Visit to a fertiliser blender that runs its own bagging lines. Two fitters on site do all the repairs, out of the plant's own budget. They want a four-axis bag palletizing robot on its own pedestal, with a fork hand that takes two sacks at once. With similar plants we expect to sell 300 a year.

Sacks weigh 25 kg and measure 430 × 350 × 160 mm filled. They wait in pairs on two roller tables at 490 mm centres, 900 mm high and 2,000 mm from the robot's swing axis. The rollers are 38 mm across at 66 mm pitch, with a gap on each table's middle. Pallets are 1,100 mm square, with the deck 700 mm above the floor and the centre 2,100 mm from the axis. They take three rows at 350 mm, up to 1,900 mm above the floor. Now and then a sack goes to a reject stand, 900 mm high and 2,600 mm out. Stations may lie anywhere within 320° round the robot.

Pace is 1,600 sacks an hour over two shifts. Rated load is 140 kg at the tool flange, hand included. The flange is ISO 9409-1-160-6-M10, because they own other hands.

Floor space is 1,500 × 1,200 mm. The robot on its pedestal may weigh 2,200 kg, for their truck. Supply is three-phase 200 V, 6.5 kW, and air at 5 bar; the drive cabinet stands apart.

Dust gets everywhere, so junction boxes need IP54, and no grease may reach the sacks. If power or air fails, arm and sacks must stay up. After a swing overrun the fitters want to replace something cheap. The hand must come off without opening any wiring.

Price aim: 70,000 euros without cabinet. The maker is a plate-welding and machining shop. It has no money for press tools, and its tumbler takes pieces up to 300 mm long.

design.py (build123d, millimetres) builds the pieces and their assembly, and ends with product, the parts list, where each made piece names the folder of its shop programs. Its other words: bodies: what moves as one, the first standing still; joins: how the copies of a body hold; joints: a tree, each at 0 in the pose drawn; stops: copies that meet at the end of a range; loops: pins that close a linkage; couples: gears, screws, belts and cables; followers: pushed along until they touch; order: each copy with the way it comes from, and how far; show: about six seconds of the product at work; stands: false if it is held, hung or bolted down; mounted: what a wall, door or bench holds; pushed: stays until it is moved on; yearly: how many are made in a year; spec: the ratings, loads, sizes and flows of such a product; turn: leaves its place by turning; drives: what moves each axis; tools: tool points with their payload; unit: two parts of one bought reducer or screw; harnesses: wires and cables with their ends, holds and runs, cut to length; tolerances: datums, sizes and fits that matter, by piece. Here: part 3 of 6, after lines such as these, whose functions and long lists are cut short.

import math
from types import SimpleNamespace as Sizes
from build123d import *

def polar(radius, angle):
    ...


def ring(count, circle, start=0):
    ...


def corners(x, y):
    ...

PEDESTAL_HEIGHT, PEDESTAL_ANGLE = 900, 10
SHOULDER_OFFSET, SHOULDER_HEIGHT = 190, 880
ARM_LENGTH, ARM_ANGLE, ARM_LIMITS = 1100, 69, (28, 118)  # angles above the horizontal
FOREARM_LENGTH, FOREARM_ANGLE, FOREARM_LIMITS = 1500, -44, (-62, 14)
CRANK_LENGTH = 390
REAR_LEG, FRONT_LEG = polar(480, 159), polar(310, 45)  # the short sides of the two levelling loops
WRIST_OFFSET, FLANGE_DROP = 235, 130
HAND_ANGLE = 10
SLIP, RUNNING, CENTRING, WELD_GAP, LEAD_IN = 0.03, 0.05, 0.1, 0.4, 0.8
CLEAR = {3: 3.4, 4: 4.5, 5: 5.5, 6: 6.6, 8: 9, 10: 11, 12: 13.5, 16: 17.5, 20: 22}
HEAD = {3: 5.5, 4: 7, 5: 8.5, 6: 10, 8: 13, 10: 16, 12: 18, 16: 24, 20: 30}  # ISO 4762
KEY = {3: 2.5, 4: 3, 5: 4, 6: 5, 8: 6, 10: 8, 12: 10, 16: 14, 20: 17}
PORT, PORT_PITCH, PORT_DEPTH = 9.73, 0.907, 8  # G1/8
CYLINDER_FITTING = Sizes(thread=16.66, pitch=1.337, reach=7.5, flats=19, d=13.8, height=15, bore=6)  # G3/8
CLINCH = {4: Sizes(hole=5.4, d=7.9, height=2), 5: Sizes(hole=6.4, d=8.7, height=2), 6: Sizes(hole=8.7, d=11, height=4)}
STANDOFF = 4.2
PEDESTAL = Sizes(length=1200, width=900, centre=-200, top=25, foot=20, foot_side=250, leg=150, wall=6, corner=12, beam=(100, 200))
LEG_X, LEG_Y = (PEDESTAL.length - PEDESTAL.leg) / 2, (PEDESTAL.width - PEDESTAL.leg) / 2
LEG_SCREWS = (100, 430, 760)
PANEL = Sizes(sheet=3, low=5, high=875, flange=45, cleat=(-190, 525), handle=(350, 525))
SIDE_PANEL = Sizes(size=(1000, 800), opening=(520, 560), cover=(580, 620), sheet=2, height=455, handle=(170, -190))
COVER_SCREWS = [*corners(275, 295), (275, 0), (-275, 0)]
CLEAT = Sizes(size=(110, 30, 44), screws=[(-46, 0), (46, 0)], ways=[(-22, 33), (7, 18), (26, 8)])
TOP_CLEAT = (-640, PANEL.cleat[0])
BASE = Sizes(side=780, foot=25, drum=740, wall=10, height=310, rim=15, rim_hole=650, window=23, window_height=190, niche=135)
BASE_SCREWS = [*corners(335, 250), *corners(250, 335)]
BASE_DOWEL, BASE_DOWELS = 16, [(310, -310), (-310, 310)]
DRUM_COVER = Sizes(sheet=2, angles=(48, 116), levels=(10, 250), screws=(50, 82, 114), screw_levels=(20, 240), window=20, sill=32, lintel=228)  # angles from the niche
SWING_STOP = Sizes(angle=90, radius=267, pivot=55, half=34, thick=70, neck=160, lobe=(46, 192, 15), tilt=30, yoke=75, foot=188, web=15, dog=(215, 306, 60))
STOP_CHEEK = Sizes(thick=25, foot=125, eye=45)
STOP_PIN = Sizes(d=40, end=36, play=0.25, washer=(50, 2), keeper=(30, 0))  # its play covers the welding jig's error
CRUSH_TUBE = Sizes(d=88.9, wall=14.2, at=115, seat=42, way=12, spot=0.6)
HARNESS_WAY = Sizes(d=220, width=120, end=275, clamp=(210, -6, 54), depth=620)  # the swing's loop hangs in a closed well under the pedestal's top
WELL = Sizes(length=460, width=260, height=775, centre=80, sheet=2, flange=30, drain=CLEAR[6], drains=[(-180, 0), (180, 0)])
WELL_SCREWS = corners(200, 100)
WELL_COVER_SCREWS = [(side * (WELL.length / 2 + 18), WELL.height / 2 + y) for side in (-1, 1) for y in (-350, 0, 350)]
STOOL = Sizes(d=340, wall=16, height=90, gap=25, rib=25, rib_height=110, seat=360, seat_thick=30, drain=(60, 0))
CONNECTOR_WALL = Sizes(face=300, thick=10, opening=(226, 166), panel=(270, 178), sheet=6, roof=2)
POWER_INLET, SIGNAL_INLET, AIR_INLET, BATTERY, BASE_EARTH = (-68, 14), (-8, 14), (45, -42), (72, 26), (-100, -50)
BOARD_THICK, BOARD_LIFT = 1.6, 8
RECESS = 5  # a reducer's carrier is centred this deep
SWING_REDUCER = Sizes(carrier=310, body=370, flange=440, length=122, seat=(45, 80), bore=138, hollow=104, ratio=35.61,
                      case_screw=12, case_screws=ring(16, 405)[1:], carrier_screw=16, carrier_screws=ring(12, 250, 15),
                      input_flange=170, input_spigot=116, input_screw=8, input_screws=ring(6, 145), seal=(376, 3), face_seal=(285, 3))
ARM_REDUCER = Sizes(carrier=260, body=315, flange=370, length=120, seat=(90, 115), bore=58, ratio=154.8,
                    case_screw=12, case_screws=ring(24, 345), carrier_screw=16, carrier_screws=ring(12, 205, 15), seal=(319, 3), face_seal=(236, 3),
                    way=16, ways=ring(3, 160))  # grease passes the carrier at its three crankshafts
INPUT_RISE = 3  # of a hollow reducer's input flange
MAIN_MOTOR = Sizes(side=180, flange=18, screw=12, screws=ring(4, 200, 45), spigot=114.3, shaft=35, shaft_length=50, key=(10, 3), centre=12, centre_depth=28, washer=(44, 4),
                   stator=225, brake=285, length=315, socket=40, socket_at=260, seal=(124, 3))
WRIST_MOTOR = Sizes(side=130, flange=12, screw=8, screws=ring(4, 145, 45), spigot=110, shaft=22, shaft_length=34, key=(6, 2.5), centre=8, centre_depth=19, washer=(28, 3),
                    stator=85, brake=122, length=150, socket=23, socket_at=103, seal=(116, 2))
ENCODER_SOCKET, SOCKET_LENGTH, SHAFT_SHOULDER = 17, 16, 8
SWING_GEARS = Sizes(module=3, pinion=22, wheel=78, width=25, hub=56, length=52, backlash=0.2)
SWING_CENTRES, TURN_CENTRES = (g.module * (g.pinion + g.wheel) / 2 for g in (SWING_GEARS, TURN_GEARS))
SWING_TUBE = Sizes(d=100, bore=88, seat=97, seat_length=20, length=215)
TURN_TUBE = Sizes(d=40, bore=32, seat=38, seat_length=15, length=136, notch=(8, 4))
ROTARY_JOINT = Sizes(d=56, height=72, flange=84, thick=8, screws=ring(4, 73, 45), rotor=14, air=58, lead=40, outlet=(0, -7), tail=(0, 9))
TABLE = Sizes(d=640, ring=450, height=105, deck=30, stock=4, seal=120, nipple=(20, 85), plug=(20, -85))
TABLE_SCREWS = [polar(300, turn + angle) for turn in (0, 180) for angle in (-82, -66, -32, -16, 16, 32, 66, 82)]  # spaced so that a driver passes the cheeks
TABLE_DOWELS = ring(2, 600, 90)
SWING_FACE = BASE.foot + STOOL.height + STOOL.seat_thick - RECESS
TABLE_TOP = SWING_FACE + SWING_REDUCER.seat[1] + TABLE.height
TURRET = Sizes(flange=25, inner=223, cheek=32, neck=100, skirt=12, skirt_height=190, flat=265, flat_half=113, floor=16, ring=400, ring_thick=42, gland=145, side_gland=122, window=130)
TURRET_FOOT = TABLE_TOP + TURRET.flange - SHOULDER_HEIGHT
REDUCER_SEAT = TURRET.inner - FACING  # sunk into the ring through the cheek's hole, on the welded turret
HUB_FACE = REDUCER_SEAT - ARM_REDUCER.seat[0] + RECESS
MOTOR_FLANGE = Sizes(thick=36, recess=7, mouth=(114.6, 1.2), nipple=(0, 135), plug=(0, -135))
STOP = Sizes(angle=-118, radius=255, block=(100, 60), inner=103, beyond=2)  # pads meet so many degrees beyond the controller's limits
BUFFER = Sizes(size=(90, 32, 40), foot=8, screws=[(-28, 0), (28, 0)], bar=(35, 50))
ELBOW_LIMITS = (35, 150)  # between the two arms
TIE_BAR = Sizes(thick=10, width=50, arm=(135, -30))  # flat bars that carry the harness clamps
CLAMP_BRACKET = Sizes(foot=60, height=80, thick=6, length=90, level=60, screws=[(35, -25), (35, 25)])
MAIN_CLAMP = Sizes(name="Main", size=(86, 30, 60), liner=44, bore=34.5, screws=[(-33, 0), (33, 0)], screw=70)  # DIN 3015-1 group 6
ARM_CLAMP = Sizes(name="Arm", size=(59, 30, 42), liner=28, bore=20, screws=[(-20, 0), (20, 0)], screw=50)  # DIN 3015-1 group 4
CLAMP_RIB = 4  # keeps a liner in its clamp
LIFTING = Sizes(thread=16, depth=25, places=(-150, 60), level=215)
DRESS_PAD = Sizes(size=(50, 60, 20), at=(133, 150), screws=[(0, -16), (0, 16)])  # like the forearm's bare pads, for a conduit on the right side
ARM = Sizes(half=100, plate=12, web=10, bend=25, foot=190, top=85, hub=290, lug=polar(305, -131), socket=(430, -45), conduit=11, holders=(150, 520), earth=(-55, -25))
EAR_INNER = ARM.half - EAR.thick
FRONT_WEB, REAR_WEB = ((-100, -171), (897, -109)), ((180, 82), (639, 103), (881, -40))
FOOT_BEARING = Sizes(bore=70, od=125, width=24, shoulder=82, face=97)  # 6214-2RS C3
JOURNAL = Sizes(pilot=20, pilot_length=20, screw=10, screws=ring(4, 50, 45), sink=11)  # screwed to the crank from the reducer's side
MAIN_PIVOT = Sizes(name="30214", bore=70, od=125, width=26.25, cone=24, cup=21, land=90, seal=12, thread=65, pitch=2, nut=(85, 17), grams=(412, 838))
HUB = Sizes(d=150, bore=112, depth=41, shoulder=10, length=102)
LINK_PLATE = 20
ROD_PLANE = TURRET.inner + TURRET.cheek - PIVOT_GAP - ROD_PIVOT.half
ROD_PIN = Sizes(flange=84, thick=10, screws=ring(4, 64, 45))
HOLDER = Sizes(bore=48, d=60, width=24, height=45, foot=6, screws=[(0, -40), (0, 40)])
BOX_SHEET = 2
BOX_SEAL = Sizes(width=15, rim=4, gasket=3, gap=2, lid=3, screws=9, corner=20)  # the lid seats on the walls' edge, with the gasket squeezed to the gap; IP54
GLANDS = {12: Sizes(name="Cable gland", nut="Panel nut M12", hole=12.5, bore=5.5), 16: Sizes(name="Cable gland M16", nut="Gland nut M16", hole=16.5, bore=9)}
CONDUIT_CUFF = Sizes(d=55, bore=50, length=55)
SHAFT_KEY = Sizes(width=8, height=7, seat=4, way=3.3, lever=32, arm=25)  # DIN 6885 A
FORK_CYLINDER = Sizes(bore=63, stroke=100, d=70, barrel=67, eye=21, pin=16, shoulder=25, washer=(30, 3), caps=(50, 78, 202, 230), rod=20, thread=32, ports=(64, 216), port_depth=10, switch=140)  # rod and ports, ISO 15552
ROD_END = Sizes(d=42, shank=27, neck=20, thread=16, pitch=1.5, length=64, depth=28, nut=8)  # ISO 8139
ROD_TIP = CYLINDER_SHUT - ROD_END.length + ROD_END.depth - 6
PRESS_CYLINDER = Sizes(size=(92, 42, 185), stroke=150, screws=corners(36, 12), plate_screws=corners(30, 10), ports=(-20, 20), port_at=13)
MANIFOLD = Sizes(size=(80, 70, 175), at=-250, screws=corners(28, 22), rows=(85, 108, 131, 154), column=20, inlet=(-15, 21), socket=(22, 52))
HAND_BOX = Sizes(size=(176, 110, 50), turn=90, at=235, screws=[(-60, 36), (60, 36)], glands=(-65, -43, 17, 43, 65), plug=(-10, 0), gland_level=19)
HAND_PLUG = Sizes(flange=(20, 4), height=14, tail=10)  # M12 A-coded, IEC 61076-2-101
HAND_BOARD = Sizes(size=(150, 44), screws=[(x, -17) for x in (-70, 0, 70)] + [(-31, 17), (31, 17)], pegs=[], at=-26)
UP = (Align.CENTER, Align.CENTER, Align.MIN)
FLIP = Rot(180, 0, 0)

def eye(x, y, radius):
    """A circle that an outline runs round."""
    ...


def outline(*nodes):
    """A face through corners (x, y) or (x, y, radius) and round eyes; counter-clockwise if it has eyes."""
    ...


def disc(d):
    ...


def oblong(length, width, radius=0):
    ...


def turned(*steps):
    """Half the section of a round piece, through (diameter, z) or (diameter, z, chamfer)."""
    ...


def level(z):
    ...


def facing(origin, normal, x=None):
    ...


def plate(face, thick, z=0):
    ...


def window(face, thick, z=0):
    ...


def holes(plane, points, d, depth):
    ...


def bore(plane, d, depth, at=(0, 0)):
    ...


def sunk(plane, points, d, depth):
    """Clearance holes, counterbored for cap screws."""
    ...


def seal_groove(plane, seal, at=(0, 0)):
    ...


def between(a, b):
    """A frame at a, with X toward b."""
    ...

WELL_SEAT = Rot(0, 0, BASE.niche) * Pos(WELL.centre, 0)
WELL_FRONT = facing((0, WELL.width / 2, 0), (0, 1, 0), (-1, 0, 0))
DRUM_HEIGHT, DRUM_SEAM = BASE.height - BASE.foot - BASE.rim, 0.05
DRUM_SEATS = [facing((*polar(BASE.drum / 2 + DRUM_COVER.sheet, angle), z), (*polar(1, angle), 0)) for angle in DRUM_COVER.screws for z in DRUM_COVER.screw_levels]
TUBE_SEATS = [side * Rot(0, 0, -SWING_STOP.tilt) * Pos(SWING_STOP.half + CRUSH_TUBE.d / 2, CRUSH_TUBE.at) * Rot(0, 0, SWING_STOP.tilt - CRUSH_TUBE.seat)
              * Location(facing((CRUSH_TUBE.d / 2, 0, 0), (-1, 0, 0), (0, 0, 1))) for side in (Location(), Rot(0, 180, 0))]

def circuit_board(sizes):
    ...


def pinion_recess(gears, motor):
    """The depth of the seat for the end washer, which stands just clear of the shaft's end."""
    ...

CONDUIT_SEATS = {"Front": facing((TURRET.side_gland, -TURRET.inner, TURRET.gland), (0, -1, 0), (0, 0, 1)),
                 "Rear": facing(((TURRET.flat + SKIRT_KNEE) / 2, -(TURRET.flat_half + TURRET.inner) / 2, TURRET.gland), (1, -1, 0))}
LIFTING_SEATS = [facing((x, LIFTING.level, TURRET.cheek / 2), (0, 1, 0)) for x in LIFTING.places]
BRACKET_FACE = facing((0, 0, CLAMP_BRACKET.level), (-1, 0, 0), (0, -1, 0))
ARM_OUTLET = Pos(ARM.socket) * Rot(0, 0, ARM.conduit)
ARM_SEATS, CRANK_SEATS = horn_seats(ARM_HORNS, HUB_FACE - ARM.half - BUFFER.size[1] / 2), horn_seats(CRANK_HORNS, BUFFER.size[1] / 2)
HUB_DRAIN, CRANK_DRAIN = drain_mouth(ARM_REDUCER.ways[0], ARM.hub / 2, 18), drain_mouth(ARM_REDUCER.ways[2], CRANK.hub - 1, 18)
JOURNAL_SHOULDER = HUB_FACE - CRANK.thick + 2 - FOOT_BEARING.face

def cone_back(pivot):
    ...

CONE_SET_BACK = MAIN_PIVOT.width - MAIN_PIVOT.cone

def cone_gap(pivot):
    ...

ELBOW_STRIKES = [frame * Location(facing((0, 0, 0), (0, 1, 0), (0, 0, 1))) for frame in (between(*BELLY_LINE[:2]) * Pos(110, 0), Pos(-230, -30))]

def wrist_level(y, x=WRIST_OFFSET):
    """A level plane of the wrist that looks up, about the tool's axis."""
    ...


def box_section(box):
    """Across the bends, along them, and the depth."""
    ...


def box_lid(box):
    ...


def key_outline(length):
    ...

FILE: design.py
def make_hand_box_lid():
    with BuildPart() as lid:
        box_lid(HAND_BOX)
        bore(level(BOX_SEAL.lid), GLANDS[16].hole, BOX_SEAL.lid, HAND_BOX.plug)
    return lid.part


def make_hand_board():
    return circuit_board(HAND_BOARD)


# ================================================================ Bought parts

def hexagon(flats):
    return outline(*ring(6, flats / math.cos(math.radians(30))))


def octagon(flats):
    return outline(*[(x, y, 6) for x, y in ring(8, flats / math.cos(math.radians(22.5)), 22.5)])


def make_cap_screw(d, length):
    with BuildPart() as screw:
        revolve(turned((0, -length), (d, -length, 0.6), (d, 0), (HEAD[d], 0), (HEAD[d], d, d / 10), (0, d)), Axis.Z)
        window(hexagon(KEY[d]), d, 0.45 * d)
    return screw.part


def make_button_screw(d, length):
    head, height = {4: 7.6, 5: 9.5, 6: 10.5, 8: 14, 12: 21}[d], 0.55 * d
    with BuildPart() as screw:
        revolve(turned((0, -length), (d, -length, 0.6), (d, 0), (head, 0), (head, 0.15 * height), (0.85 * head, 0.55 * height), (0.5 * head, height), (0, height)), Axis.Z)
        window(hexagon(KEY[d - 1 - (d > 6)]), d, 0.4 * height)
    return screw.part


def make_earth_screw():
    with BuildPart() as screw:
        revolve(turned((0, -7), (5, -7, 0.6), (5, 0), (10, 0), (10, 1), (HEAD[5], 1), (HEAD[5], 6, 0.5), (0, 6)), Axis.Z)
        window(hexagon(KEY[5]), 4, 3.3)
    return screw.part


def make_pin(d, length):
    with BuildPart() as pin:
        revolve(turned((0, 0), (d, 0, d / 10), (d, length, d / 10), (0, length)), Axis.Z)
    return pin.part


def make_parallel_key(length):
    with BuildPart() as key:
        plate(key_outline(length), SHAFT_KEY.height)
    return key.part


def make_washer(inside, d, thick):
    with BuildPart() as washer:
        plate(disc(d), thick)
        window(disc(inside), thick)
    return washer.part


def make_nut(d, flats, height):
    with BuildPart() as nut:
        plate(hexagon(flats), height)
        window(disc(d), height)
    return nut.part


def make_shoulder_screw(d, length):
    thread, reach, head, height = {10: (8, 13, 16, 7), 16: (12, 18, 24, 11)}[d]  # ISO 7379
    with BuildPart() as screw:
        revolve(turned((0, -reach), (thread, -reach, 0.6), (thread, 0), (d - RUNNING, 0), (d - RUNNING, length), (head, length), (head, length + height, 0.7), (0, length + height)), Axis.Z)
        window(hexagon(d / 2), 4, length + height - 4)
    return screw.part


def make_standoff():
    with BuildPart() as post:
        plate(disc(STANDOFF), BOX_SHEET + BOARD_LIFT)
        window(disc(3), BOX_SHEET + BOARD_LIFT)
    return post.part


def make_clinch_nut(d):
    c = CLINCH[d]
    with BuildPart() as nut:
        revolve(turned((d, -0.9), (c.hole, -0.9), (c.hole, 0), (c.d, 0), (c.d, c.height), (d, c.height)), Axis.Z)
    return nut.part


def make_lock_nut(pivot):
    d, height = pivot.nut
    with BuildPart() as nut:
        revolve(turned((pivot.thread, 0), (d, 0, 1), (d, height, 2), (pivot.thread, height)), Axis.Z)
        with PolarLocations(d / 2, 4):
            Box(5, d / 9, 3 * height, mode=Mode.SUBTRACT)
    return nut.part


def raceway(pivot, z):
    """The diameter of a cup's track, z from its back."""
    return pivot.od - 0.4 * (pivot.od - pivot.bore) + 2 * z * math.tan(math.radians(15))


def make_bearing_cup(pivot):
    with BuildPart() as cup:
        revolve(turned((raceway(pivot, 0), 0), (pivot.od, 0, 1), (pivot.od, pivot.cup), (raceway(pivot, pivot.cup), pivot.cup)), Axis.Z)
    return cup.part


def make_bearing_cone(pivot):
    front, back, wall = pivot.width - pivot.cone, pivot.width, pivot.od - pivot.bore
    low, high, small, large = front + 2, back - 4, pivot.bore + 0.25 * wall, pivot.bore + 0.45 * wall
    with BuildPart() as cone:  # the rollers are drawn as one ring
        revolve(turned((pivot.bore, front), (small, front), (small, low), (raceway(pivot, low) - 0.1, low), (raceway(pivot, high) - 0.1, high), (large, high), (large, back), (pivot.bore, back, 1)), Axis.Z)
    return cone.part


def make_ball_ring(outer):
    b = FOOT_BEARING
    middle, edge = (b.bore + b.od) / 2 + 0.1 * outer, b.od if outer else b.bore
    with BuildPart() as race:
        revolve(turned((edge, 0, 1), (middle - 8, 0), (middle - 8, 5), (middle + 8, 9), (middle + 8, b.width - 9), (middle - 8, b.width - 5), (middle - 8, b.width), (edge, b.width, 1)), Axis.Z)
    return race.part


def make_shaft_seal(d, od, width):
    with BuildPart() as seal:
        revolve(turned((d + 3, 0), (od, 0), (od, width, 0.7), (od - 5, width), (od - 5, 0.3 * width), (d + 6, 0.3 * width), (d + 6, 0.9 * width), (d + 3, 0.9 * width), (d, 0.7 * width), (d + 3, 0.3 * width)), Axis.Z)
    return seal.part


def make_end_cap(pivot):
    with BuildPart() as cap:
        revolve(turned((0, 0), (pivot.od, 0), (pivot.od, pivot.seal, 0.7), (pivot.od - 5, pivot.seal), (pivot.od - 5, 2), (0, 2)), Axis.Z)
    return cap.part


def make_circlip(d, inside, thick):
    with BuildPart() as clip:
        revolve(Rot(0, 0, 15) * turned((inside, 0), (d, 0), (d, thick), (inside, thick)), Axis.Z, 330)
    return clip.part


def make_o_ring(inside, cord):
    with BuildPart() as seal:
        Torus((inside + cord) / 2, cord / 2)
    return seal.part


def make_flanged_bush(d, od, length, flange, thick):
    with BuildPart() as bush:
        revolve(turned((d, thick - length), (od, thick - length, 0.3), (od, 0), (flange, 0), (flange, thick), (d, thick)), Axis.Z)
    return bush.part


def make_grease_nipple():
    with BuildPart() as nipple:
        revolve(turned((0, -5.5), (8, -5.5, 0.5), (8, 0), (6, 4), (4.5, 6.5), (6.5, 8.5), (4, 11), (0, 11)), Axis.Z)
        plate(hexagon(9), 4)
    return nipple.part


def make_drain_plug():
    with BuildPart() as plug:
        revolve(turned((0, -8), (8, -8, 0.5), (8, 0), (0, 0)), Axis.Z)
        window(hexagon(4), 4, -4)
    return plug.part


def make_seat_plug():
    with BuildPart() as plug:
        revolve(turned((0, -10), (LIFTING.thread, -10, 1), (LIFTING.thread, 0), (22, 0), (22, 2, 1), (0, 2)), Axis.Z)
        window(hexagon(8), 7, -5)
    return plug.part


def make_buffer():
    length, width, height = BUFFER.size
    with BuildPart() as buffer:
        plate(oblong(length, width, 4), height)
        chamfer(buffer.edges().group_by(Axis.Z)[-1], 1.5)
        holes(level(height), BUFFER.screws, HEAD[8] + 1, height - BUFFER.foot)
        holes(level(height), BUFFER.screws, CLEAR[8], height)
    return buffer.part


ROTARY_INLET = Location(Plane.YZ.offset(ROTARY_JOINT.d / 2)) * Pos(0, ROTARY_JOINT.air)
ROTARY_OUTLET = Pos(*ROTARY_JOINT.outlet, -ROTARY_JOINT.rotor) * FLIP


def rotary_journal(play):
    d = TURN_TUBE.bore - CENTRING + play
    return (d, 20 - play), (d + 6, 20 - play), (d + 6, 30 + play), (d, 30 + play), (d, 48 + play), (0, 48 + play)


def make_rotary_joint_stator():
    j = ROTARY_JOINT
    with BuildPart() as stator:
        revolve(turned((0, j.height), (j.d, j.height, 1), (j.d, j.thick), (j.flange, j.thick, 0.5), (j.flange, 0), (TURN_TUBE.d + 6, 0), (TURN_TUBE.d + 6, 7.5),
                       (TURN_TUBE.bore - CENTRING + RUNNING, 7.5), *rotary_journal(RUNNING)), Axis.Z)
        holes(level(j.thick), j.screws, CLEAR[4], j.thick)
        bore(ROTARY_INLET, PORT, PORT_DEPTH)
    return stator.part


def make_rotary_joint_rotor():
    j = ROTARY_JOINT
    with BuildPart() as rotor:
        revolve(turned((0, -j.rotor), (TURN_TUBE.bore - CENTRING, -j.rotor, 1), *rotary_journal(0)), Axis.Z)
        plate(oblong(TURN_TUBE.d - 1, TURN_TUBE.notch[0] - 0.2), 3.5, 2.5)
        bore(ROTARY_OUTLET, PORT, PORT_DEPTH)
    return rotor.part


def main_bearing(r, play):
    """The joint between a reducer's carrier and case, with the tracks of its two main bearings."""
    d = r.carrier + play
    return (d, 12 - play), (d + 16, 22 - play), (d + 16, r.length - 22 + play), (d, r.length - 12 + play), (d, r.length)


def make_reducer_case(r, threaded=False):
    body = r.body - CENTRING
    with BuildPart() as case:
        revolve(turned((r.carrier + SLIP, RECESS + 2), *main_bearing(r, SLIP), (body, r.length, 1), (body, r.seat[1]), (r.flange, r.seat[1], 1), (r.flange, r.seat[0], 1), (body, r.seat[0]), (body, RECESS + 2, 1)), Axis.Z)
        holes(level(r.seat[1]), r.case_screws, r.case_screw if threaded else CLEAR[r.case_screw], r.seat[1] - r.seat[0])
        seal_groove(level(r.seat[1]), r.seal)
    return case.part


def make_reducer_carrier(r, threaded=False):
    with BuildPart() as carrier:
        revolve(turned((r.bore, 0), (r.carrier - CENTRING, 0, 1), *main_bearing(r, -CENTRING), (r.bore, r.length)), Axis.Z)
        bore(level(r.length / 2 + 8), r.bore + 10, 16)
        seal_groove(Plane(FLIP), r.face_seal)
        if r is not SWING_REDUCER:
            holes(level(r.length), r.ways, r.way, r.length)
        if r is not ARM_REDUCER:
            bore(level(r.length), r.input_flange + 2, 16)
        if threaded:
            holes(Plane(FLIP), r.carrier_screws, r.carrier_screw, 20)
        else:
            sunk(level(r.length), r.carrier_screws, r.carrier_screw, r.length)
    return carrier.part


def input_journal(r):
    d, middle = r.bore - 0.1, r.length / 2
    return (d, 10), (d, middle - 7.9), (d + 10, middle - 7.9), (d + 10, middle + 7.9), (d, middle + 7.9)


def make_hollow_input(r):
    face, spigot = r.length + INPUT_RISE, r.input_spigot - SLIP
    with BuildPart() as shaft:
        revolve(turned((r.hollow, 10), *input_journal(r), (r.bore - 0.1, r.length - 15), (r.input_flange, r.length - 15), (r.input_flange, face), (spigot, face), (spigot, face + 8, 0.5), (r.hollow, face + 8)), Axis.Z)
        holes(level(face), r.input_screws, r.input_screw, 16)
    return shaft.part


def make_keyed_input(r, motor):
    top = r.length + 15
    with BuildPart() as shaft:
        revolve(turned((0, 10), *input_journal(r), (r.bore - 0.1, top, 1), (motor.shaft, top, 1), (motor.shaft, top - 53), (0, top - 53)), Axis.Z)
        with Locations((0, 0, top)):
            Box(motor.shaft / 2 + motor.key[1] + 0.3, motor.key[0], 53, align=(Align.MIN, Align.CENTER, Align.MAX), mode=Mode.SUBTRACT)
    return shaft.part


def make_motor_stator(m):
    with BuildPart() as stator:
        plate(oblong(m.side, m.side, m.side / 12), m.flange)
        plate(octagon(m.side - 4), m.stator)
        plate(disc(m.spigot - SLIP), 4, -4)
        window(disc(m.shaft + 5.1), m.stator + 4, -4)
        window(disc(0.55 * m.side + 2), m.stator - 2 * m.flange, m.flange)
        holes(level(m.flange), m.screws, CLEAR[m.screw], m.flange)
    return stator.part


def make_motor_rotor(m):
    shaft, journal, magnets, lining = m.shaft - 0.02, m.shaft + 5, 0.55 * m.side, (m.stator + m.brake) / 2
    low, high = m.flange + 0.2, m.stator - m.flange - 0.2
    with BuildPart() as rotor:
        revolve(turned((0, -m.shaft_length), (shaft, -m.shaft_length, 1), (shaft, -SHAFT_SHOULDER), (journal, -SHAFT_SHOULDER), (journal, low), (magnets, low, 5), (magnets, high, 5), (journal, high),
                       (journal, lining - 3), (magnets, lining - 3), (magnets, lining + 3), (12, lining + 3), (12, m.brake + 10), (40, m.brake + 10), (40, m.brake + 12), (0, m.brake + 12)), Axis.Z)
        with Locations((0, 0, 3 - m.shaft_length)):
            Box(m.shaft / 2 + m.key[1], m.key[0] - 0.02, m.shaft_length - 15, align=(Align.MIN, Align.CENTER, Align.MIN))
        window(disc(m.centre), m.centre_depth, -m.shaft_length)  # centre hole, DIN 332 D
    return rotor.part


def power_socket(m):
    return facing((0.42 * m.side + SOCKET_LENGTH, 0, m.socket_at), (1, 0, 0), (0, 1, 0))


def encoder_socket(m):
    return facing((0.3 * m.side + SOCKET_LENGTH, 0, m.length - 13), (1, 0, 0), (0, 1, 0))


def make_motor_brake(m):
    length = m.brake - m.stator
    with BuildPart() as brake:
        plate(octagon(0.84 * m.side), length, m.stator)
        extrude(power_socket(m) * disc(m.socket), -SOCKET_LENGTH)
        window(disc(m.shaft + 8), length, m.stator)
        window(disc(0.55 * m.side + 2), 6.6, m.stator + length / 2 - 3.3)
    return brake.part


def make_motor_encoder(m):
    with BuildPart() as encoder:
        revolve(turned((0, m.length - 4), (46, m.length - 4), (46, m.brake), (0.6 * m.side, m.brake), (0.6 * m.side, m.length, 3), (0, m.length)), Axis.Z)
        extrude(encoder_socket(m) * disc(ENCODER_SOCKET), -SOCKET_LENGTH - 3)
    return encoder.part


def plug_outlet(thread, angled):
    """Where the cable leaves a round plug."""
    return facing((thread / 2 + 20, 0, thread / 2 + 6), (1, 0, 0)) if angled else level(thread + 20)


def make_round_plug(thread, angled):
    with BuildPart() as plug:
        revolve(turned((0, 0), (thread, 0), (thread, -10), (thread + 6, -10, 1), (thread + 6, 5, 1), (thread, 5), (thread, thread + 6, 2), (0, thread + 6)), Axis.Z)
        extrude(plug_outlet(thread, angled) * disc(0.8 * thread), -thread / 2 - 20)
    return plug.part


def make_bulkhead_socket(s):
    with BuildPart() as socket:
        plate(oblong(*s.flange, 3), 4)
        plate(oblong(*s.body, 3), s.height)
        plate(oblong(*s.cutout, 2), 14, -14)
        holes(level(4), s.screws, CLEAR[4], 4)
        holes(level(s.height), s.locks, 4, 12)
    return socket.part


def hood_outlet(s, angled):
    return facing((s.body[0] / 2 + s.neck, 0, s.hood / 2), (1, 0, 0)) if angled else level(s.hood + s.neck)

def make_hood(s, angled):
    with BuildPart() as hood:
        plate(oblong(*s.body, 5), s.hood)
        fillet(hood.edges().group_by(Axis.Z)[-1], 2)
        extrude((outlet := hood_outlet(s, angled)) * disc(s.gland), -s.neck - 1)
        if angled:
            extrude(outlet.offset(-4) * disc(CONDUIT_CUFF.d), CONDUIT_CUFF.length + 4)
            bore(outlet.offset(CONDUIT_CUFF.length), CONDUIT_CUFF.bore, CONDUIT_CUFF.length)
        holes(level(s.hood), s.locks, CLEAR[4], s.hood)
    return hood.part


def make_conduit_holder():
    h = HOLDER
    with BuildPart() as holder:
        plate(oblong(h.width, 96, 4), h.foot)
        extrude(Plane.YZ * outline((-20, 0), (20, 0), eye(0, h.height, h.d / 2)), h.width / 2, both=True)
        bore(Plane.YZ.offset(h.width / 2), h.bore, h.width, (0, h.height))
        holes(level(h.foot), h.screws, CLEAR[6], h.foot)
    return holder.part


def make_cable_cleat():
    length, width, height = CLEAT.size
    with BuildPart() as cleat:
        plate(oblong(length, width, 5), height)
        for x, d in CLEAT.ways:
            bore(Plane.XZ.offset(width / 2), d, width, (x, height / 2))
        holes(level(height), CLEAT.screws, CLEAR[6], height)
    return cleat.part


def make_clamp_half(clamp):
    length, width, height = clamp.size
    with BuildPart() as half:
        plate(oblong(length, width, 4), height / 2)
        bore(Plane.XZ.offset(width / 2), clamp.liner, width)
        bore(Plane.XZ.offset(CLAMP_RIB / 2), clamp.liner + CLAMP_RIB, CLAMP_RIB)
        holes(level(height / 2), clamp.screws, CLEAR[6], height / 2)
    return half.part


def make_clamp_liner(clamp):
    with BuildPart() as liner:
        extrude(Plane.XZ * (disc(clamp.liner) - disc(clamp.bore)), clamp.size[1] / 2, both=True)
        chamfer(liner.edges().filter_by(GeomType.CIRCLE).group_by(SortBy.RADIUS)[0], 2)
        extrude(Plane.XZ * (disc(clamp.liner + CLAMP_RIB) - disc(clamp.liner - 1)), CLAMP_RIB / 2, both=True)
    return liner.part


def make_gland(thread, inside, length):
    with BuildPart() as gland:
        revolve(turned((0, -length), (thread, -length, 0.5), (thread, 0), (thread + 2, 0), (thread + 2, 18, 2), (0, 18)), Axis.Z)
        plate(hexagon(thread + 5), 6)
        window(disc(inside), length + 18, -length)
    return gland.part


def make_hand_plug():
    p, (d, thick) = HAND_PLUG, HAND_PLUG.flange
    with BuildPart() as plug:
        revolve(turned((0, -p.tail), (16, -p.tail, 0.5), (16, 0), (d, 0), (d, thick, 0.5), (12, thick), (12, p.height, 0.5), (0, p.height)), Axis.Z)
    return plug.part


def make_push_in_fitting(f):
    with BuildPart() as fitting:
        revolve(turned((0, -f.reach), (f.thread, -f.reach, 0.5), (f.thread, 0), (f.d, 0), (f.d, f.height, 1), (0, f.height)), Axis.Z)
        plate(hexagon(f.flats), 5)
        window(disc(f.bore), f.height + f.reach, -f.reach)
    return fitting.part


FORK_PORTS = [Location(Plane.YZ.offset(FORK_CYLINDER.d / 2)) * Pos(0, z) for z in FORK_CYLINDER.ports]


def make_fork_cylinder():
    c = FORK_CYLINDER
    rear, low, high, front = c.caps
    with BuildPart() as cylinder:
        revolve(turned((0, rear), (c.d, rear, 3), (c.d, low), (c.barrel, low), (c.barrel, high), (c.d, high), (c.d, front, 1), (45, front), (45, front + 10, 1),
                       (c.rod + 0.1, front + 10), (c.rod + 0.1, high), (c.bore, high), (c.bore, low), (0, low)), Axis.Z)
        extrude(Plane.YZ * outline(eye(0, 0, c.pin), (c.pin, rear), (-c.pin, rear)), c.eye / 2, both=True)
        bore(Plane.YZ.offset(c.eye / 2), c.pin, c.eye)
        for port in FORK_PORTS:
            bore(port, CYLINDER_FITTING.thread, c.port_depth)
    return cylinder.part


def make_fork_piston():
    c, end = FORK_CYLINDER, ROD_TIP
    low, high = c.caps[1] + 0.05, c.caps[2] - c.stroke - 0.05
    with BuildPart() as piston:
        revolve(turned((0, low), (c.bore - 0.1, low), (c.bore - 0.1, high), (c.rod, high), (c.rod, end - c.thread), (ROD_END.thread, end - c.thread), (ROD_END.thread, end, 0.7), (0, end)), Axis.Z)
    return piston.part


def make_rod_end():
    with BuildPart() as end:
        extrude(Plane.YZ * disc(ROD_END.d), FORK_CYLINDER.eye / 2, both=True)
        revolve(turned((0, -ROD_END.length), (ROD_END.shank, -ROD_END.length), (ROD_END.shank, 10 - ROD_END.length), (ROD_END.neck + 2, 14 - ROD_END.length), (ROD_END.neck, -15), (0, -15)), Axis.Z)
        window(disc(ROD_END.thread), ROD_END.depth, -ROD_END.length)
        bore(Plane.YZ.offset(FORK_CYLINDER.eye / 2), FORK_CYLINDER.pin, FORK_CYLINDER.eye)
    return end.part


def make_cylinder_switch():
    radius, length = FORK_CYLINDER.barrel / 2, FORK_CYLINDER.stroke + 15
    with BuildPart() as switch:
        revolve(Rot(0, 0, -105) * turned((2 * radius, -5), (2 * radius + 2, -5), (2 * radius + 2, 5), (2 * radius, 5)), Axis.Z, 210)
        with Locations((radius + 4, 0, 0)):
            Box(10, 9, length)
        Cylinder(radius, length, mode=Mode.SUBTRACT)
    return switch.part


PRESS_PORTS = [Location(Plane.XZ.offset(PRESS_CYLINDER.size[1] / 2)) * Pos(x, PRESS_CYLINDER.port_at) for x in PRESS_CYLINDER.ports]


def make_press_cylinder():
    c = PRESS_CYLINDER
    length, width, height = c.size
    with BuildPart() as cylinder:
        plate(oblong(length, width, 4), height)
        window(disc(25), c.stroke + 12, 12)
        bore(level(height), 12.1, 20)
        holes(level(height), [(-30, 0), (30, 0)], 12.1, height - 4)
        holes(Plane(FLIP), c.screws, 6, 14)
        holes(Plane.XZ.offset(width / 2), [(x, c.port_at) for x in c.ports], PORT, PORT_DEPTH)
    return cylinder.part


PRESS_FACE = PRESS_CYLINDER.size[2] + 22


def make_press_piston():
    with BuildPart() as piston:
        plate(disc(24.9), 11.9, 12.05)
        with Locations((-30, 0, 13), (0, 0, 13), (30, 0, 13)):
            Cylinder(6, PRESS_FACE - 14, align=UP)
        plate(oblong(88, 38, 4), 12, PRESS_FACE - 12)
        holes(level(PRESS_FACE), PRESS_CYLINDER.plate_screws, 6, 12)
    return piston.part


def manifold_face(x, z):
    return Location(Plane.XZ.offset(MANIFOLD.size[1] / 2)) * Pos(x, z)


# One valve a row, in the order of VALVES; each has first the outlet that its coil feeds, then the one that its spring feeds
VALVE_PORTS = [(side * MANIFOLD.column, z) for z in MANIFOLD.rows for side in (1, -1)]


def make_valve_manifold():
    width, depth, height = MANIFOLD.size
    with BuildPart() as manifold:
        plate(oblong(width, depth, 4), height)
        with Locations(*[(0, depth / 2, z) for z in MANIFOLD.rows]):
            Box(width - 10, 24, 19)  # solenoids
        extrude(facing((0, depth / 2, 40), (0, 1, 0)) * disc(40), 14)  # gauge
        holes(Plane(FLIP), MANIFOLD.screws, 6, 16)
        for x, z in [*VALVE_PORTS, MANIFOLD.inlet]:
            bore(manifold_face(x, z), PORT, PORT_DEPTH)
    return manifold.part


def make_bag_sensor():
    with BuildPart() as sensor:
        revolve(turned((0, -55), (18, -55, 1), (18, 0, 1), (0, 0)), Axis.Z)
    return sensor.part


# ================================================================ Where each copy sits, in the order of assembly

PLACES, BODIES, JOINS, ORDER = {}, {"base": []}, [], []
X, Y, Z = Vector(1, 0, 0), Vector(0, 1, 0), Vector(0, 0, 1)

ON_FLOOR = Rot(0, 0, PEDESTAL_ANGLE)
ON_PEDESTAL = ON_FLOOR * Pos(0, 0, PEDESTAL_HEIGHT)
AT_NICHE = ON_PEDESTAL * Rot(0, 0, BASE.niche)
AT_SWING = Pos(0, 0, PEDESTAL_HEIGHT)
AT_SHOULDER = Location(facing((-SHOULDER_OFFSET, 0, PEDESTAL_HEIGHT + SHOULDER_HEIGHT), Y, -X))
AT_ELBOW = AT_SHOULDER * Pos(polar(ARM_LENGTH, ARM_ANGLE))
AT_WRIST = AT_ELBOW * Pos(polar(FOREARM_LENGTH, FOREARM_ANGLE))
ON_ARM = AT_SHOULDER * Rot(0, 0, ARM_ANGLE)
ON_CRANK = AT_SHOULDER * Rot(0, 0, 180 + FOREARM_ANGLE)
ON_FOREARM = AT_ELBOW * Rot(0, 0, FOREARM_ANGLE)
ON_DRIVE_ROD = AT_SHOULDER * Pos(polar(-CRANK_LENGTH, FOREARM_ANGLE)) * Rot(0, 0, ARM_ANGLE)
ON_LOWER_ROD = AT_SHOULDER * Pos(*REAR_LEG, ROD_PLANE) * Rot(0, 0, ARM_ANGLE)
ON_UPPER_ROD = AT_ELBOW * Pos(*FRONT_LEG, ROD_PLANE) * Rot(0, 0, FOREARM_ANGLE)
AT_TURN = AT_WRIST * Location(wrist_level(0))
ON_HAND = Pos((AT_TURN * Pos(0, 0, -FLANGE_DROP)).position) * Rot(0, 0, HAND_ANGLE)
ABOUT = Rot(0, 180, 0)  # the same, seen from the other side
SAME = Location()


def up(z):
    return Pos(0, 0, z)


def point(frame, *at):
    return [round(v, 3) for v in (frame * Pos(*at)).position]


def heading(frame, way):
    return [round(v, 6) for v in ((frame * Pos(way)).position - frame.position).normalized()]


def path(frame, moves):
    return [[round(v * move.length, 3) for v in heading(frame, move)] for move in moves]


def tipped(frame, axis, angle):
    return {"at": point(frame, 0, 0), "axis": heading(frame, axis), "angle": angle}


def spread(frame, points, z=0):
    return [frame * Pos(x, y, z) for x, y in points]


def place(piece, body, frame):
    PLACES.setdefault(piece, []).append(frame)
    BODIES.setdefault(body, []).append(name := f"{piece}-{len(PLACES[piece])}")
    return name


def fit(steps, piece, body, frames, way=Z, travel=60, **joins):
    """Puts copies in from a way, or a list of moves, in their own coordinates, and joins them: weld=[copies], press=copy."""
    copies, start = [], len(steps)
    for frame in frames if isinstance(frames, list) else [frames]:
        copies.append(copy := place(piece, body, frame))
        if isinstance(way, list):
            steps.append({"put": [copy], "path": path(frame, way)})
        elif len(steps) > start and steps[-1]["from"] == heading(frame, way):
            steps[-1]["put"].append(copy)
        else:
            steps.append({"put": [copy], "from": heading(frame, way), "travel": travel})
        for kind, others in joins.items():
            join(copy, others, kind)
    return copies if isinstance(frames, list) else copies[0]


def join(copy, others, kind):
    JOINS.extend([copy, other, kind] for other in (others if isinstance(others, list) else [others]))


def fit_unit(steps, parts, way=Z, travel=150):
    """Puts the parts (piece, body, frame) of one bought unit in together."""
    steps.append({"put": (copies := [place(*part) for part in parts]), "from": heading(parts[0][2], way), "travel": travel})
    return copies


def fit_group(steps, name, group, frame, way, travel=600):
    steps += [{"group": name, "steps": group}, {"put": ["@" + name], "from": heading(frame, way), "travel": travel}]


def screws(steps, d, length, body, frames, kind="Cap", way=Z):
    return fit(steps, f"{kind} screw M{d}x{length}", body, frames, way, length + 5)


def clinch_nuts(steps, d, body, sheet, frames):
    fit(steps, f"Clinch nut M{d}", body, frames, travel=10, press=sheet)


def fit_pedestal():
    g, high = [], PEDESTAL_HEIGHT - PEDESTAL.top
    middle = ON_FLOOR * Pos(PEDESTAL.centre, 0)
    legs = []
    for foot, (x, y) in zip(fit(g, "Pedestal foot", "base", spread(middle, corners(LEG_X, LEG_Y))), corners(LEG_X, LEG_Y)):
        legs.append(fit(g, "Pedestal leg", "base", middle * Pos(x, y, PEDESTAL.foot) * Rot(0, 0, 180 * (x < 0)), weld=foot))
    beams = middle * up(high - PEDESTAL.beam[1] / 2)
    sides = [fit(g, "Side beam", "base", beams * Location(facing((PEDESTAL.leg / 2 - LEG_X, y, 0), X, Y)), Y, 250, weld=pair) for y, pair in ((LEG_Y, legs[:2]), (-LEG_Y, legs[2:]))]
    across = [fit(g, "Cross beam", "base", beams * Location(facing((x, PEDESTAL.leg / 2 - LEG_Y, 0), Y, -X)), Y, 250, weld=pair) for x, pair in ((LEG_X, legs[::3]), (-LEG_X, legs[1:3]))]
    fit(g, "Pedestal top", "base", ON_FLOOR * up(high), weld=legs + sides + across)
    side = middle * Location(facing((0, PEDESTAL.width / 2, SIDE_PANEL.height), Y, -X))
    h = []
    clinch_nuts(h, 5, "base", fit(h, "Side panel", "base", side, weld=legs[:2]), spread(side * FLIP, COVER_SCREWS))  # stitch welded
    fit_group(g, "side panel", h, side, Z)
    ORDER.extend(g)

    g = []
    walls = fit(g, "Cable well", "base", IN_WELL)
    clinch_nuts(g, 5, "base", walls, spread(ON_WELL * up(-WELL.sheet) * ABOUT, WELL_COVER_SCREWS))
    fit(g, "Well top", "base", IN_WELL * up(WELL.height), weld=walls)
    fit(g, "Well floor", "base", IN_WELL * up(-WELL.sheet), -Z, weld=walls)
    fit_group(ORDER, "cable well", g, IN_WELL, -Z, PEDESTAL_HEIGHT)
    screws(ORDER, 6, 12, "base", spread(IN_WELL * up(WELL.height) * FLIP, WELL_SCREWS), "Button", [300 * Z, -300 * Y])

    g, cover = [], side * up(PANEL.sheet)
    fit(g, "Access cover", "base", cover)
    fit(g, "Handle", "base", cover * Pos(*SIDE_PANEL.handle, SIDE_PANEL.sheet), weld="Access cover-1")
    fit_group(ORDER, "access cover", g, cover, Z)
    screws(ORDER, 5, 10, "base", spread(cover, COVER_SCREWS, SIDE_PANEL.sheet), "Button")

    g, handle = [], (-PANEL.handle[0], PANEL.handle[1])
    fit(g, "Front panel", "base", ON_FRONT)
    fit(g, "Handle", "base", ON_FRONT * Pos(*handle, PANEL.sheet), weld="Front panel-1")
    clinch_nuts(g, 6, "base", "Front panel-1", spread(AT_CLEATS[1] * up(-PANEL.sheet) * FLIP, CLEAT.screws))
    fit_group(ORDER, "front panel", g, ON_FRONT, Z)
    screws(ORDER, 6, 12, "base", spread(ON_FRONT, [(x, y) for x in (-LEG_Y, LEG_Y) for y in LEG_SCREWS], PANEL.sheet), "Button")
    for cleat in AT_CLEATS:
        fit(ORDER, "Cable cleat", "base", cleat)
        screws(ORDER, 6, 55, "base", spread(cleat, CLEAT.screws, CLEAT.size[2]))


IN_WELL = ON_PEDESTAL * WELL_SEAT * up(-PEDESTAL.top - WELL.sheet - WELL.height)
ON_WELL = IN_WELL * Location(WELL_FRONT)
ON_FRONT = ON_FLOOR * Location(facing((PEDESTAL.centre - PEDESTAL.length / 2, 0, PEDESTAL.foot), -X, -Y))
AT_CLEATS = [ON_PEDESTAL * Pos(TOP_CLEAT) * Rot(0, 0, -90), ON_FRONT * Pos(-PANEL.cleat[0], PANEL.cleat[1], PANEL.sheet)]
ON_PANEL = AT_NICHE * Location(facing((CONNECTOR_WALL.face, 0, BASE.foot + BASE.window_height / 2), X, Y))
AT_INLETS = [ON_PANEL * Pos(*inlet, CONNECTOR_WALL.sheet) * Rot(0, 0, 90) for inlet in (POWER_INLET, SIGNAL_INLET)]
AT_AIR_INLET = ON_PANEL * Pos(*AIR_INLET, CONNECTOR_WALL.sheet)
AT_BASE_EARTH, LUG = ON_PANEL * Pos(BASE_EARTH) * ABOUT, 1
AT_BASE_TIE = AT_NICHE * Location(facing(HARNESS_WAY.clamp, Y, X)) * up(-MAIN_CLAMP.size[2] / 2)
AT_SWING_STOP = AT_NICHE * Rot(0, 0, SWING_STOP.angle) * Location(facing((SWING_STOP.radius, 0, BASE.foot + SWING_STOP.pivot), X, Y))
AT_CLAMP_BRACKET = AT_SWING * Pos(-MAIN_CLAMP.size[2] / 2, 0, TABLE_TOP + TURRET.flange) * Rot(0, 0, 180)
AT_TURRET_TIE = AT_CLAMP_BRACKET * Location(BRACKET_FACE)
AT_ARM_TIE = ON_ARM * Location(facing((*TIE_BAR.arm, 0), Y, Z)) * up(-ARM_CLAMP.size[2] / 2)
AT_ARM_EARTH = AT_ARM_TIE * Pos(ARM.earth)


def fit_socket(steps, piece, sizes, body, frame):
    fit(steps, piece, body, frame)
    screws(steps, 4, 10, body, spread(frame, sizes.screws, 4))


def fit_buffers(steps, body, frames):
    for frame in frames:
        fit(steps, "Buffer", body, frame, travel=30)
        fit(steps, "Cap screw M8x25", body, spread(frame, BUFFER.screws, BUFFER.foot))


def fit_hood(piece, sizes, body, frame):
    fit(ORDER, piece, body, frame * up(sizes.height))
    screws(ORDER, 4, 60, body, spread(frame, sizes.locks, sizes.height + sizes.hood))


def fit_box(steps, piece, sizes, body, frame):
    _, along, depth = box_section(sizes)
    box = fit(steps, piece, body, frame)
    ends = fit(steps, piece + " end", body, [frame * Rot(0, 0, sizes.turn + turn) * Rot(90, 0, 0) * up(along / 2 - BOX_SHEET) for turn in (0, 180)], weld=box)
    fit(steps, piece + " rim", body, frame * up(depth - BOX_SEAL.gap - BOX_SEAL.rim), weld=[box, *ends])
    return box


def fit_board(steps, piece, sizes, body, sheet, frame):
    fit(steps, "Standoff", body, spread(frame, sizes.screws, -BOX_SHEET), -Z, 15, press=sheet)
    fit(steps, piece, body, frame * up(BOARD_LIFT))
    screws(steps, 3, 6, body, spread(frame, sizes.screws, BOARD_LIFT + BOARD_THICK))


def fit_base():
    g, inside = [], AT_NICHE * up(BASE.foot)
    foot = fit(g, "Base foot", "base", ON_PEDESTAL)
    stop, stop_face = AT_SWING_STOP * up(-SWING_STOP.yoke / 2), AT_SWING_STOP * up(SWING_STOP.yoke / 2 + STOP_CHEEK.thick)
    yoke = fit(g, "Stop yoke", "base", AT_SWING_STOP, Y, weld=foot)
    for piece, face in (("Stop plate", stop), ("Stop cheek", stop_face)):
        fit(g, piece, "base", face * up(-STOP_CHEEK.thick), Y, 250, weld=[foot, yoke])
    stool = fit(g, "Base stool", "base", inside, travel=100, weld=foot)
    ribs = fit(g, "Base rib", "base", [inside * Rot(0, 0, 45 + 90 * k) * Rot(90, 0, 0) * up(-STOOL.rib / 2) for k in range(4)], Y, 100, weld=[foot, stool])
    fit(g, "Base seat", "base", AT_SWING * up(BASE.foot + STOOL.height), weld=[stool, *ribs])
    wall = fit(g, "Connector wall", "base", ON_PANEL * up(-CONNECTOR_WALL.thick), Y, 200, weld=foot)
    drum = fit(g, "Base drum", "base", inside, travel=300, weld=[foot, wall, *ribs])
    fit(g, "Niche roof", "base", inside * up(BASE.window_height), travel=100, weld=[wall, drum])
    fit(g, "Base rim", "base", inside * up(DRUM_HEIGHT), weld=drum)
    for seat in TUBE_SEATS:
        fit(g, "Crush tube", "base", AT_SWING_STOP * seat, [120 * Z, 220 * (Y + Z)])
        screws(g, 6, 25, "base", AT_SWING_STOP * seat * up(CRUSH_TUBE.wall - CRUSH_TUBE.spot))
    fit(g, "Drain plug", "base", AT_SWING * Pos(*STOOL.drain, BASE.foot + STOOL.height) * FLIP)
    fit(ORDER, "Dowel 16x45", "base", spread(ON_PEDESTAL, BASE_DOWELS, -23), press="Pedestal top-1")
    fit_group(ORDER, "base", g, ON_PEDESTAL, Z)

    fit(ORDER, "Stop lever", "stop lever", AT_SWING_STOP * Rot(0, 0, -SWING_STOP.tilt) * up(-SWING_STOP.thick / 2), [Vector(polar(300, 90 + SWING_STOP.tilt))])
    ORDER[-1]["turn"] = tipped(AT_SWING_STOP, Z, SWING_STOP.tilt)
    fit(ORDER, "Lever washer", "base", [stop, stop * up(SWING_STOP.yoke - STOP_PIN.washer[1])], Y, 300)
    fit(ORDER, "Stop pin", "base", stop, travel=180)
    fit(ORDER, "End washer M8", "base", stop_face * Pos(STOP_PIN.keeper))
    screws(ORDER, 8, 20, "base", stop_face * Pos(*STOP_PIN.keeper, WRIST_MOTOR.washer[1]), "Button")
    fit(ORDER, "Drum cover", "base", inside, Vector(polar(1, DRUM_COVER.screws[1])))
    screws(ORDER, 5, 10, "base", [inside * Location(seat) for seat in DRUM_SEATS], "Button")
    screws(ORDER, 20, 45, "base", spread(ON_PEDESTAL, BASE_SCREWS, BASE.foot))


def fit_motor(steps, kind, motor, axis, body, frame, gears=None):
    """A servo motor with its seal, and its pinion if it has one."""
    g, rotor, shaft = [], axis + " rotor", frame
    if gears:
        shaft = frame * Rot(0, 0, (90 if axis == "turn" else -90) + 180 / gears.pinion)
    parts = fit_unit(g, [(f"{kind} motor {part}", body, frame) for part in ("stator", "brake", "encoder")] + [(f"{kind} motor rotor", rotor, shaft)])
    if gears:
        wheel = shaft * up(-SHAFT_SHOULDER - gears.length)
        fit(g, f"{axis.title()} pinion", rotor, wheel, -Z, press=parts[-1])
        washer = wheel * up(pinion_recess(gears, motor)) * FLIP
        fit(g, f"End washer M{motor.centre}", rotor, washer)
        screws(g, motor.centre, 25 if motor is MAIN_MOTOR else 20, rotor, washer * up(motor.washer[1]), "Button")
    fit(steps, f"{kind} motor O-ring", body, frame * up(-0.39 * motor.seal[1]), travel=80)
    fit_group(steps, axis + " motor", g, frame, Z, 200)
    screws(steps, motor.screw, 35 if motor is MAIN_MOTOR else 25, body, spread(frame, motor.screws, motor.flange))


def fit_case_seal(steps, kind, reducer, body, frame):
    fit(steps, f"{kind} reducer O-ring", body, frame * up(reducer.seat[1] - 0.39 * reducer.seal[1]), travel=100)


def fit_face_seal(steps, kind, reducer, body, frame, way=Z):
    fit(steps, f"{kind} carrier O-ring", body, frame * up(0.39 * reducer.face_seal[1]), way, 250)


def fit_centre_gear(steps, kind, reducer, gears, frame):
    body, wheel = kind.lower() + " input", frame * up(reducer.length + INPUT_RISE)
    fit(steps, f"{kind} gear", body, wheel)
    screws(steps, reducer.input_screw, 30 if reducer.input_screw == 8 else 25, body, spread(wheel, reducer.input_screws, gears.width - reducer.input_screw))


ON_TABLE = AT_SWING * up(TABLE_TOP)
AT_SWING_MOTOR = ON_TABLE * Pos(SWING_CENTRES, 0) * Rot(0, 0, 90)
ON_SKIRTS = [ON_TABLE * up(TURRET.flange) * Rot(0, 0, turn) for turn in (180, 0)]
AT_CONDUIT_GLANDS = [skirt * Location(seat) for skirt, seat in zip(ON_SKIRTS, CONDUIT_SEATS.values())]


def fit_swing():
    r, seat = SWING_REDUCER, AT_SWING * up(SWING_FACE)
    fit(ORDER, "Swing cable tube", "base", seat * up(-SWING_TUBE.seat_length), travel=250, press="Base seat-1")
    fit_face_seal(ORDER, "Swing", r, "base", seat)
    fit_unit(ORDER, [("Swing reducer carrier", "base", seat), ("Swing reducer case", "turret", seat), ("Swing reducer input", "swing input", seat)], travel=300)
    screws(ORDER, r.carrier_screw, 130, "base", spread(seat, r.carrier_screws, r.length - r.carrier_screw))
    fit_centre_gear(ORDER, "Swing", r, SWING_GEARS, seat)
    fit_case_seal(ORDER, "Swing", r, "turret", seat)
    table = fit(ORDER, "Swing table", "turret", seat * up(r.seat[1]), travel=200)
    screws(ORDER, r.case_screw, 120, "turret", spread(ON_TABLE, r.case_screws, -r.case_screw))
    fit(ORDER, "Shaft seal 100", "turret", ON_TABLE * up(-1) * FLIP, -Z, press=table)
    fit(ORDER, "Grease nipple", "turret", ON_TABLE * Pos(TABLE.nipple))
    fit(ORDER, "Drain plug", "turret", ON_TABLE * Pos(TABLE.plug))
    fit(ORDER, "Dowel 10x40", "turret", spread(ON_TABLE, TABLE_DOWELS, -22), press=table)
    fit_motor(ORDER, "Main", MAIN_MOTOR, "swing", "turret", AT_SWING_MOTOR, SWING_GEARS)


def fit_turret():
    g, seats = [], []
    flange = fit(g, "Turret flange", "turret", ON_TABLE)
    fit(g, "Turret tie bar", "turret", AT_CLAMP_BRACKET * Pos(CLAMP_BRACKET.screws[0][0], 0) * Rot(0, 0, 90), weld=flange)  # at both ends
    skirts = [fit(g, f"{name} skirt", "turret", frame, weld=flange) for name, frame in zip(CONDUIT_SEATS, ON_SKIRTS)]
    fit(g, "Turret gusset", "turret", AT_SHOULDER * Pos(TURRET.flat - SHOULDER_OFFSET, TURRET_FOOT, -LINK_PLATE / 2), X, weld=[flange, skirts[0]])
    fit(g, "Dress pad", "turret", ON_SKIRTS[1] * Location(facing((DRESS_PAD.at[0], TURRET.inner, DRESS_PAD.at[1]), Y, X)), weld=skirts[1])
    floor = fit(g, "Turret floor", "turret", AT_SHOULDER, Y, weld=skirts)
    for name, side, face in (("Right", SAME, TURRET.inner), ("Left", ABOUT, -TURRET.inner - TURRET.cheek)):
        h = []
        plate_copy = fit(h, f"{name} cheek", "turret", AT_SHOULDER * up(face))
        fit(h, "Cheek ring", "turret", AT_SHOULDER * side * up(REDUCER_SEAT - TURRET.ring_thick), -Z, weld=plate_copy)
        block = AT_SHOULDER * Rot(0, 0, STOP.angle) * Pos(STOP.radius + (STOP.block[0] - BUFFER.size[0]) / 2, 0)
        fit(h, "Stop block", "turret", block * side * up(STOP.inner), -Z, weld=plate_copy)
        fit_group(g, f"{name.lower()} cheek", h, AT_SHOULDER * side, Z)
        join(plate_copy, [flange, floor, *skirts], "weld")
        seats += [AT_SHOULDER * up(face) * Location(seat) for seat in LIFTING_SEATS]
    fit(g, "Lifting seat plug", "turret", seats, travel=25)
    fit(g, "Conduit gland", "turret", AT_CONDUIT_GLANDS)
    for skirt, seat in zip(ON_SKIRTS, CONDUIT_SEATS.values()):
        nut = skirt * Location(facing(seat.offset(-TURRET.skirt).origin, -seat.z_dir, -Z))
        fit(g, "Panel nut M32", "turret", nut, [120 * Z, 250 * X])
    fit(g, "Name plate", "turret", AT_SHOULDER * Pos(-SHOULDER_OFFSET, TURRET_FOOT + 80, TURRET.inner + TURRET.cheek), glue="Right cheek-1")
    fit_group(ORDER, "turret", g, ON_TABLE, Z)
    screws(ORDER, 16, 50, "turret", spread(ON_TABLE, TABLE_SCREWS, TURRET.flange))


AT_ARM_REDUCERS = {"shoulder": AT_SHOULDER * up(HUB_FACE - RECESS), "crank": AT_SHOULDER * ABOUT * up(HUB_FACE - RECESS)}
AT_ARM_MOTORS = {axis: seat * up(ARM_REDUCER.seat[1] + MOTOR_FLANGE.thick) * Rot(0, 0, -90) for axis, seat in AT_ARM_REDUCERS.items()}
AT_ARM_OUTLET = ON_ARM * ARM_OUTLET * up(-ARM.half) * FLIP


def fit_shoulder():
    g, h, arm = [], [], "lower arm"
    right = fit(g, "Arm right side", arm, ON_ARM * up(EAR_INNER))
    fit(g, "Arm hub", arm, ON_ARM * up(ARM.half), weld=right)
    fit(g, "Sleeve boss", arm, ON_ARM * Pos(ARM_LENGTH, 0, ARM.half), weld=right)
    tie = fit(g, "Arm tie bar", arm, AT_ARM_TIE, -X, weld=right)
    front = ON_ARM * between(*FRONT_WEB) * Rot(90, 0, 0)
    webs = [fit(g, "Arm front web", arm, front, -Y, weld=right)]
    webs.append(fit(g, "Arm rear web", arm, ON_ARM, -Z, 200, weld=[right, webs[0]]))
    buffers = [ON_ARM * Pos(ARM_LENGTH, 0) * Rot(0, 0, limit + side * STOP.beyond - 180) * strike * up(-BUFFER.size[2]) for limit, side, strike in zip(ELBOW_LIMITS, (-1, 1), ELBOW_STRIKES)]
    bars = fit(g, "Buffer bar", arm, buffers, -X, 200, weld=right)
    left = fit(h, "Arm left side", arm, ON_ARM * up(-ARM.half))
    fit(h, "Foot ring", arm, ON_ARM * up(-ARM.half), weld=left)
    ear = fit(h, "Arm left ear", arm, ON_ARM * up(-ARM.half), X, weld=left)
    fit(h, "Elbow boss", arm, ON_ARM * Pos(ARM_LENGTH, 0, -ARM.half) * FLIP, weld=ear)
    fit_group(g, "arm left side", h, ON_ARM, -Z)
    join(left, [*webs, tie], "weld")
    join(ear, webs + bars, "weld")
    fit_buffers(g, arm, buffers + [ON_ARM * up(ARM.half) * seat for seat in ARM_SEATS])
    fit(g, "Drain plug", arm, ON_ARM * up(ARM.half) * Location(HUB_DRAIN), travel=20)

    h, bearing = [], ON_CRANK * up(-FOOT_BEARING.face)
    fit(h, "Crank", "crank", ON_CRANK * up(-HUB_FACE))
    fit_buffers(h, "crank", [ON_CRANK * up(-HUB_FACE) * seat for seat in CRANK_SEATS])
    fit(h, "Drain plug", "crank", ON_CRANK * up(-HUB_FACE) * Location(CRANK_DRAIN), travel=20)
    fit(h, "Crank journal", "crank", bearing * up(-JOURNAL_SHOULDER))
    screws(h, JOURNAL.screw, 30, "crank", spread(ON_CRANK * up(-HUB_FACE) * FLIP, JOURNAL.screws, -RECESS - JOURNAL.sink))
    fit_unit(h, [("Foot bearing inner ring", "crank", bearing), ("Foot bearing outer ring", arm, bearing)])
    fit(h, "Circlip 70", "crank", bearing * up(FOOT_BEARING.width + 0.05), snap="Crank journal-1")
    fit_group(g, "crank", h, ON_CRANK, -Z)
    fit_group(ORDER, "lower arm", g, AT_SHOULDER, Y)

    r = ARM_REDUCER
    for axis, body, angle in (("shoulder", arm, ARM_ANGLE), ("crank", "crank", -FOREARM_ANGLE)):
        seat = AT_ARM_REDUCERS[axis]
        carrier, flange = seat * Rot(0, 0, angle), seat * up(r.seat[1])
        fit_face_seal(ORDER, "Arm", r, body, seat)
        fit_unit(ORDER, [("Arm reducer case", "turret", seat), ("Arm reducer carrier", body, carrier), ("Arm reducer input", axis + " rotor", seat * Rot(0, 0, -90))], travel=300)
        screws(ORDER, r.carrier_screw, 130, body, spread(carrier, r.carrier_screws, r.length - r.carrier_screw))
        fit_case_seal(ORDER, "Arm", r, "turret", seat)
        fit(ORDER, "Motor flange", "turret", flange)
        screws(ORDER, r.case_screw, 90, "turret", spread(flange, r.case_screws, MOTOR_FLANGE.thick))
        fit(ORDER, "Grease nipple", "turret", flange * Pos(*MOTOR_FLANGE.nipple, MOTOR_FLANGE.thick))
        fit(ORDER, "Drain plug", "turret", flange * Pos(*MOTOR_FLANGE.plug, MOTOR_FLANGE.thick))
        fit_motor(ORDER, "Main", MAIN_MOTOR, axis, "turret", AT_ARM_MOTORS[axis])


def fit_bearing(steps, pivot, housing, outer, inner, frame):
    """A taper roller bearing with its cup's back on the frame."""
    join(fit_unit(steps, [(f"Bearing cup {pivot.name}", outer, frame), (f"Bearing cone {pivot.name}", inner, frame)], travel=70)[0], housing, "press")


def fit_seal(steps, pivot, housing, body, mouth):
    fit(steps, f"Shaft seal {pivot.land}", body, mouth, -Z, press=housing)


def fit_hub_bearings(steps, hub, outer, inner, frame):
    fit_bearing(steps, MAIN_PIVOT, hub, outer, inner, frame * up(HUB.depth) * FLIP)
    fit(steps, "Hub spacer", inner, frame * up(HUB.depth - CONE_SET_BACK), travel=80)
    fit_bearing(steps, MAIN_PIVOT, hub, outer, inner, frame * up(HUB.depth + HUB.shoulder))
    fit_seal(steps, MAIN_PIVOT, hub, outer, frame)


def close_pivot(pivot, housing, outer, inner, nut, mouth):
    fit(ORDER, f"Lock nut M{pivot.thread}", inner, nut, travel=40)
    fit(ORDER, f"End cap {pivot.od}", outer, mouth * FLIP, -Z, 20, press=housing)


def build_rod(steps, tube, end, pivot, body, frame, centres, pins, gusset=None):
    """A rod with its bearings; pins: for each eye, the body of its pin and the sides that have a seal."""
    eyes, frames = [], [frame, frame * Pos(centres, 0) * Rot(0, 0, 180)]
    rod = fit(steps, tube, body, frame * Location(facing((pivot.seat, 0, 0), X, -Y)))
    for at in frames:
        eyes.append(fit(steps, end, body, at, -X, weld=rod))
    if gusset:
        fit(steps, gusset, body, [frame, frame * FLIP], Y, weld=[rod, eyes[0]])
    for copy, at, (pin, sealed) in zip(eyes, frames, pins):
        fit(steps, f"Circlip {pivot.od}", body, at * up(-pivot.clip / 2), snap=copy)
        for side in (SAME, FLIP):
            fit_bearing(steps, pivot, copy, body, pin, at * side * up(pivot.clip / 2))
            if side is SAME:
                fit(steps, end.replace("eye", "spacer"), pin, at * up(-cone_gap(pivot) / 2), -Z)
        for side in sealed:
            fit_seal(steps, pivot, copy, body, at * side * up(-pivot.half))
    return eyes


def close_eye(pivot, copy, outer, inner, frame):
    close_pivot(pivot, copy, outer, inner, frame * up(cone_back(pivot)), frame * up(pivot.half))


def fit_rod_pin(steps, body, frame):
    fit(steps, "Rod pin", body, frame, -Z, 120)
    screws(steps, 8, 25, body, spread(frame * FLIP, ROD_PIN.screws, ROD_PIN.thick))
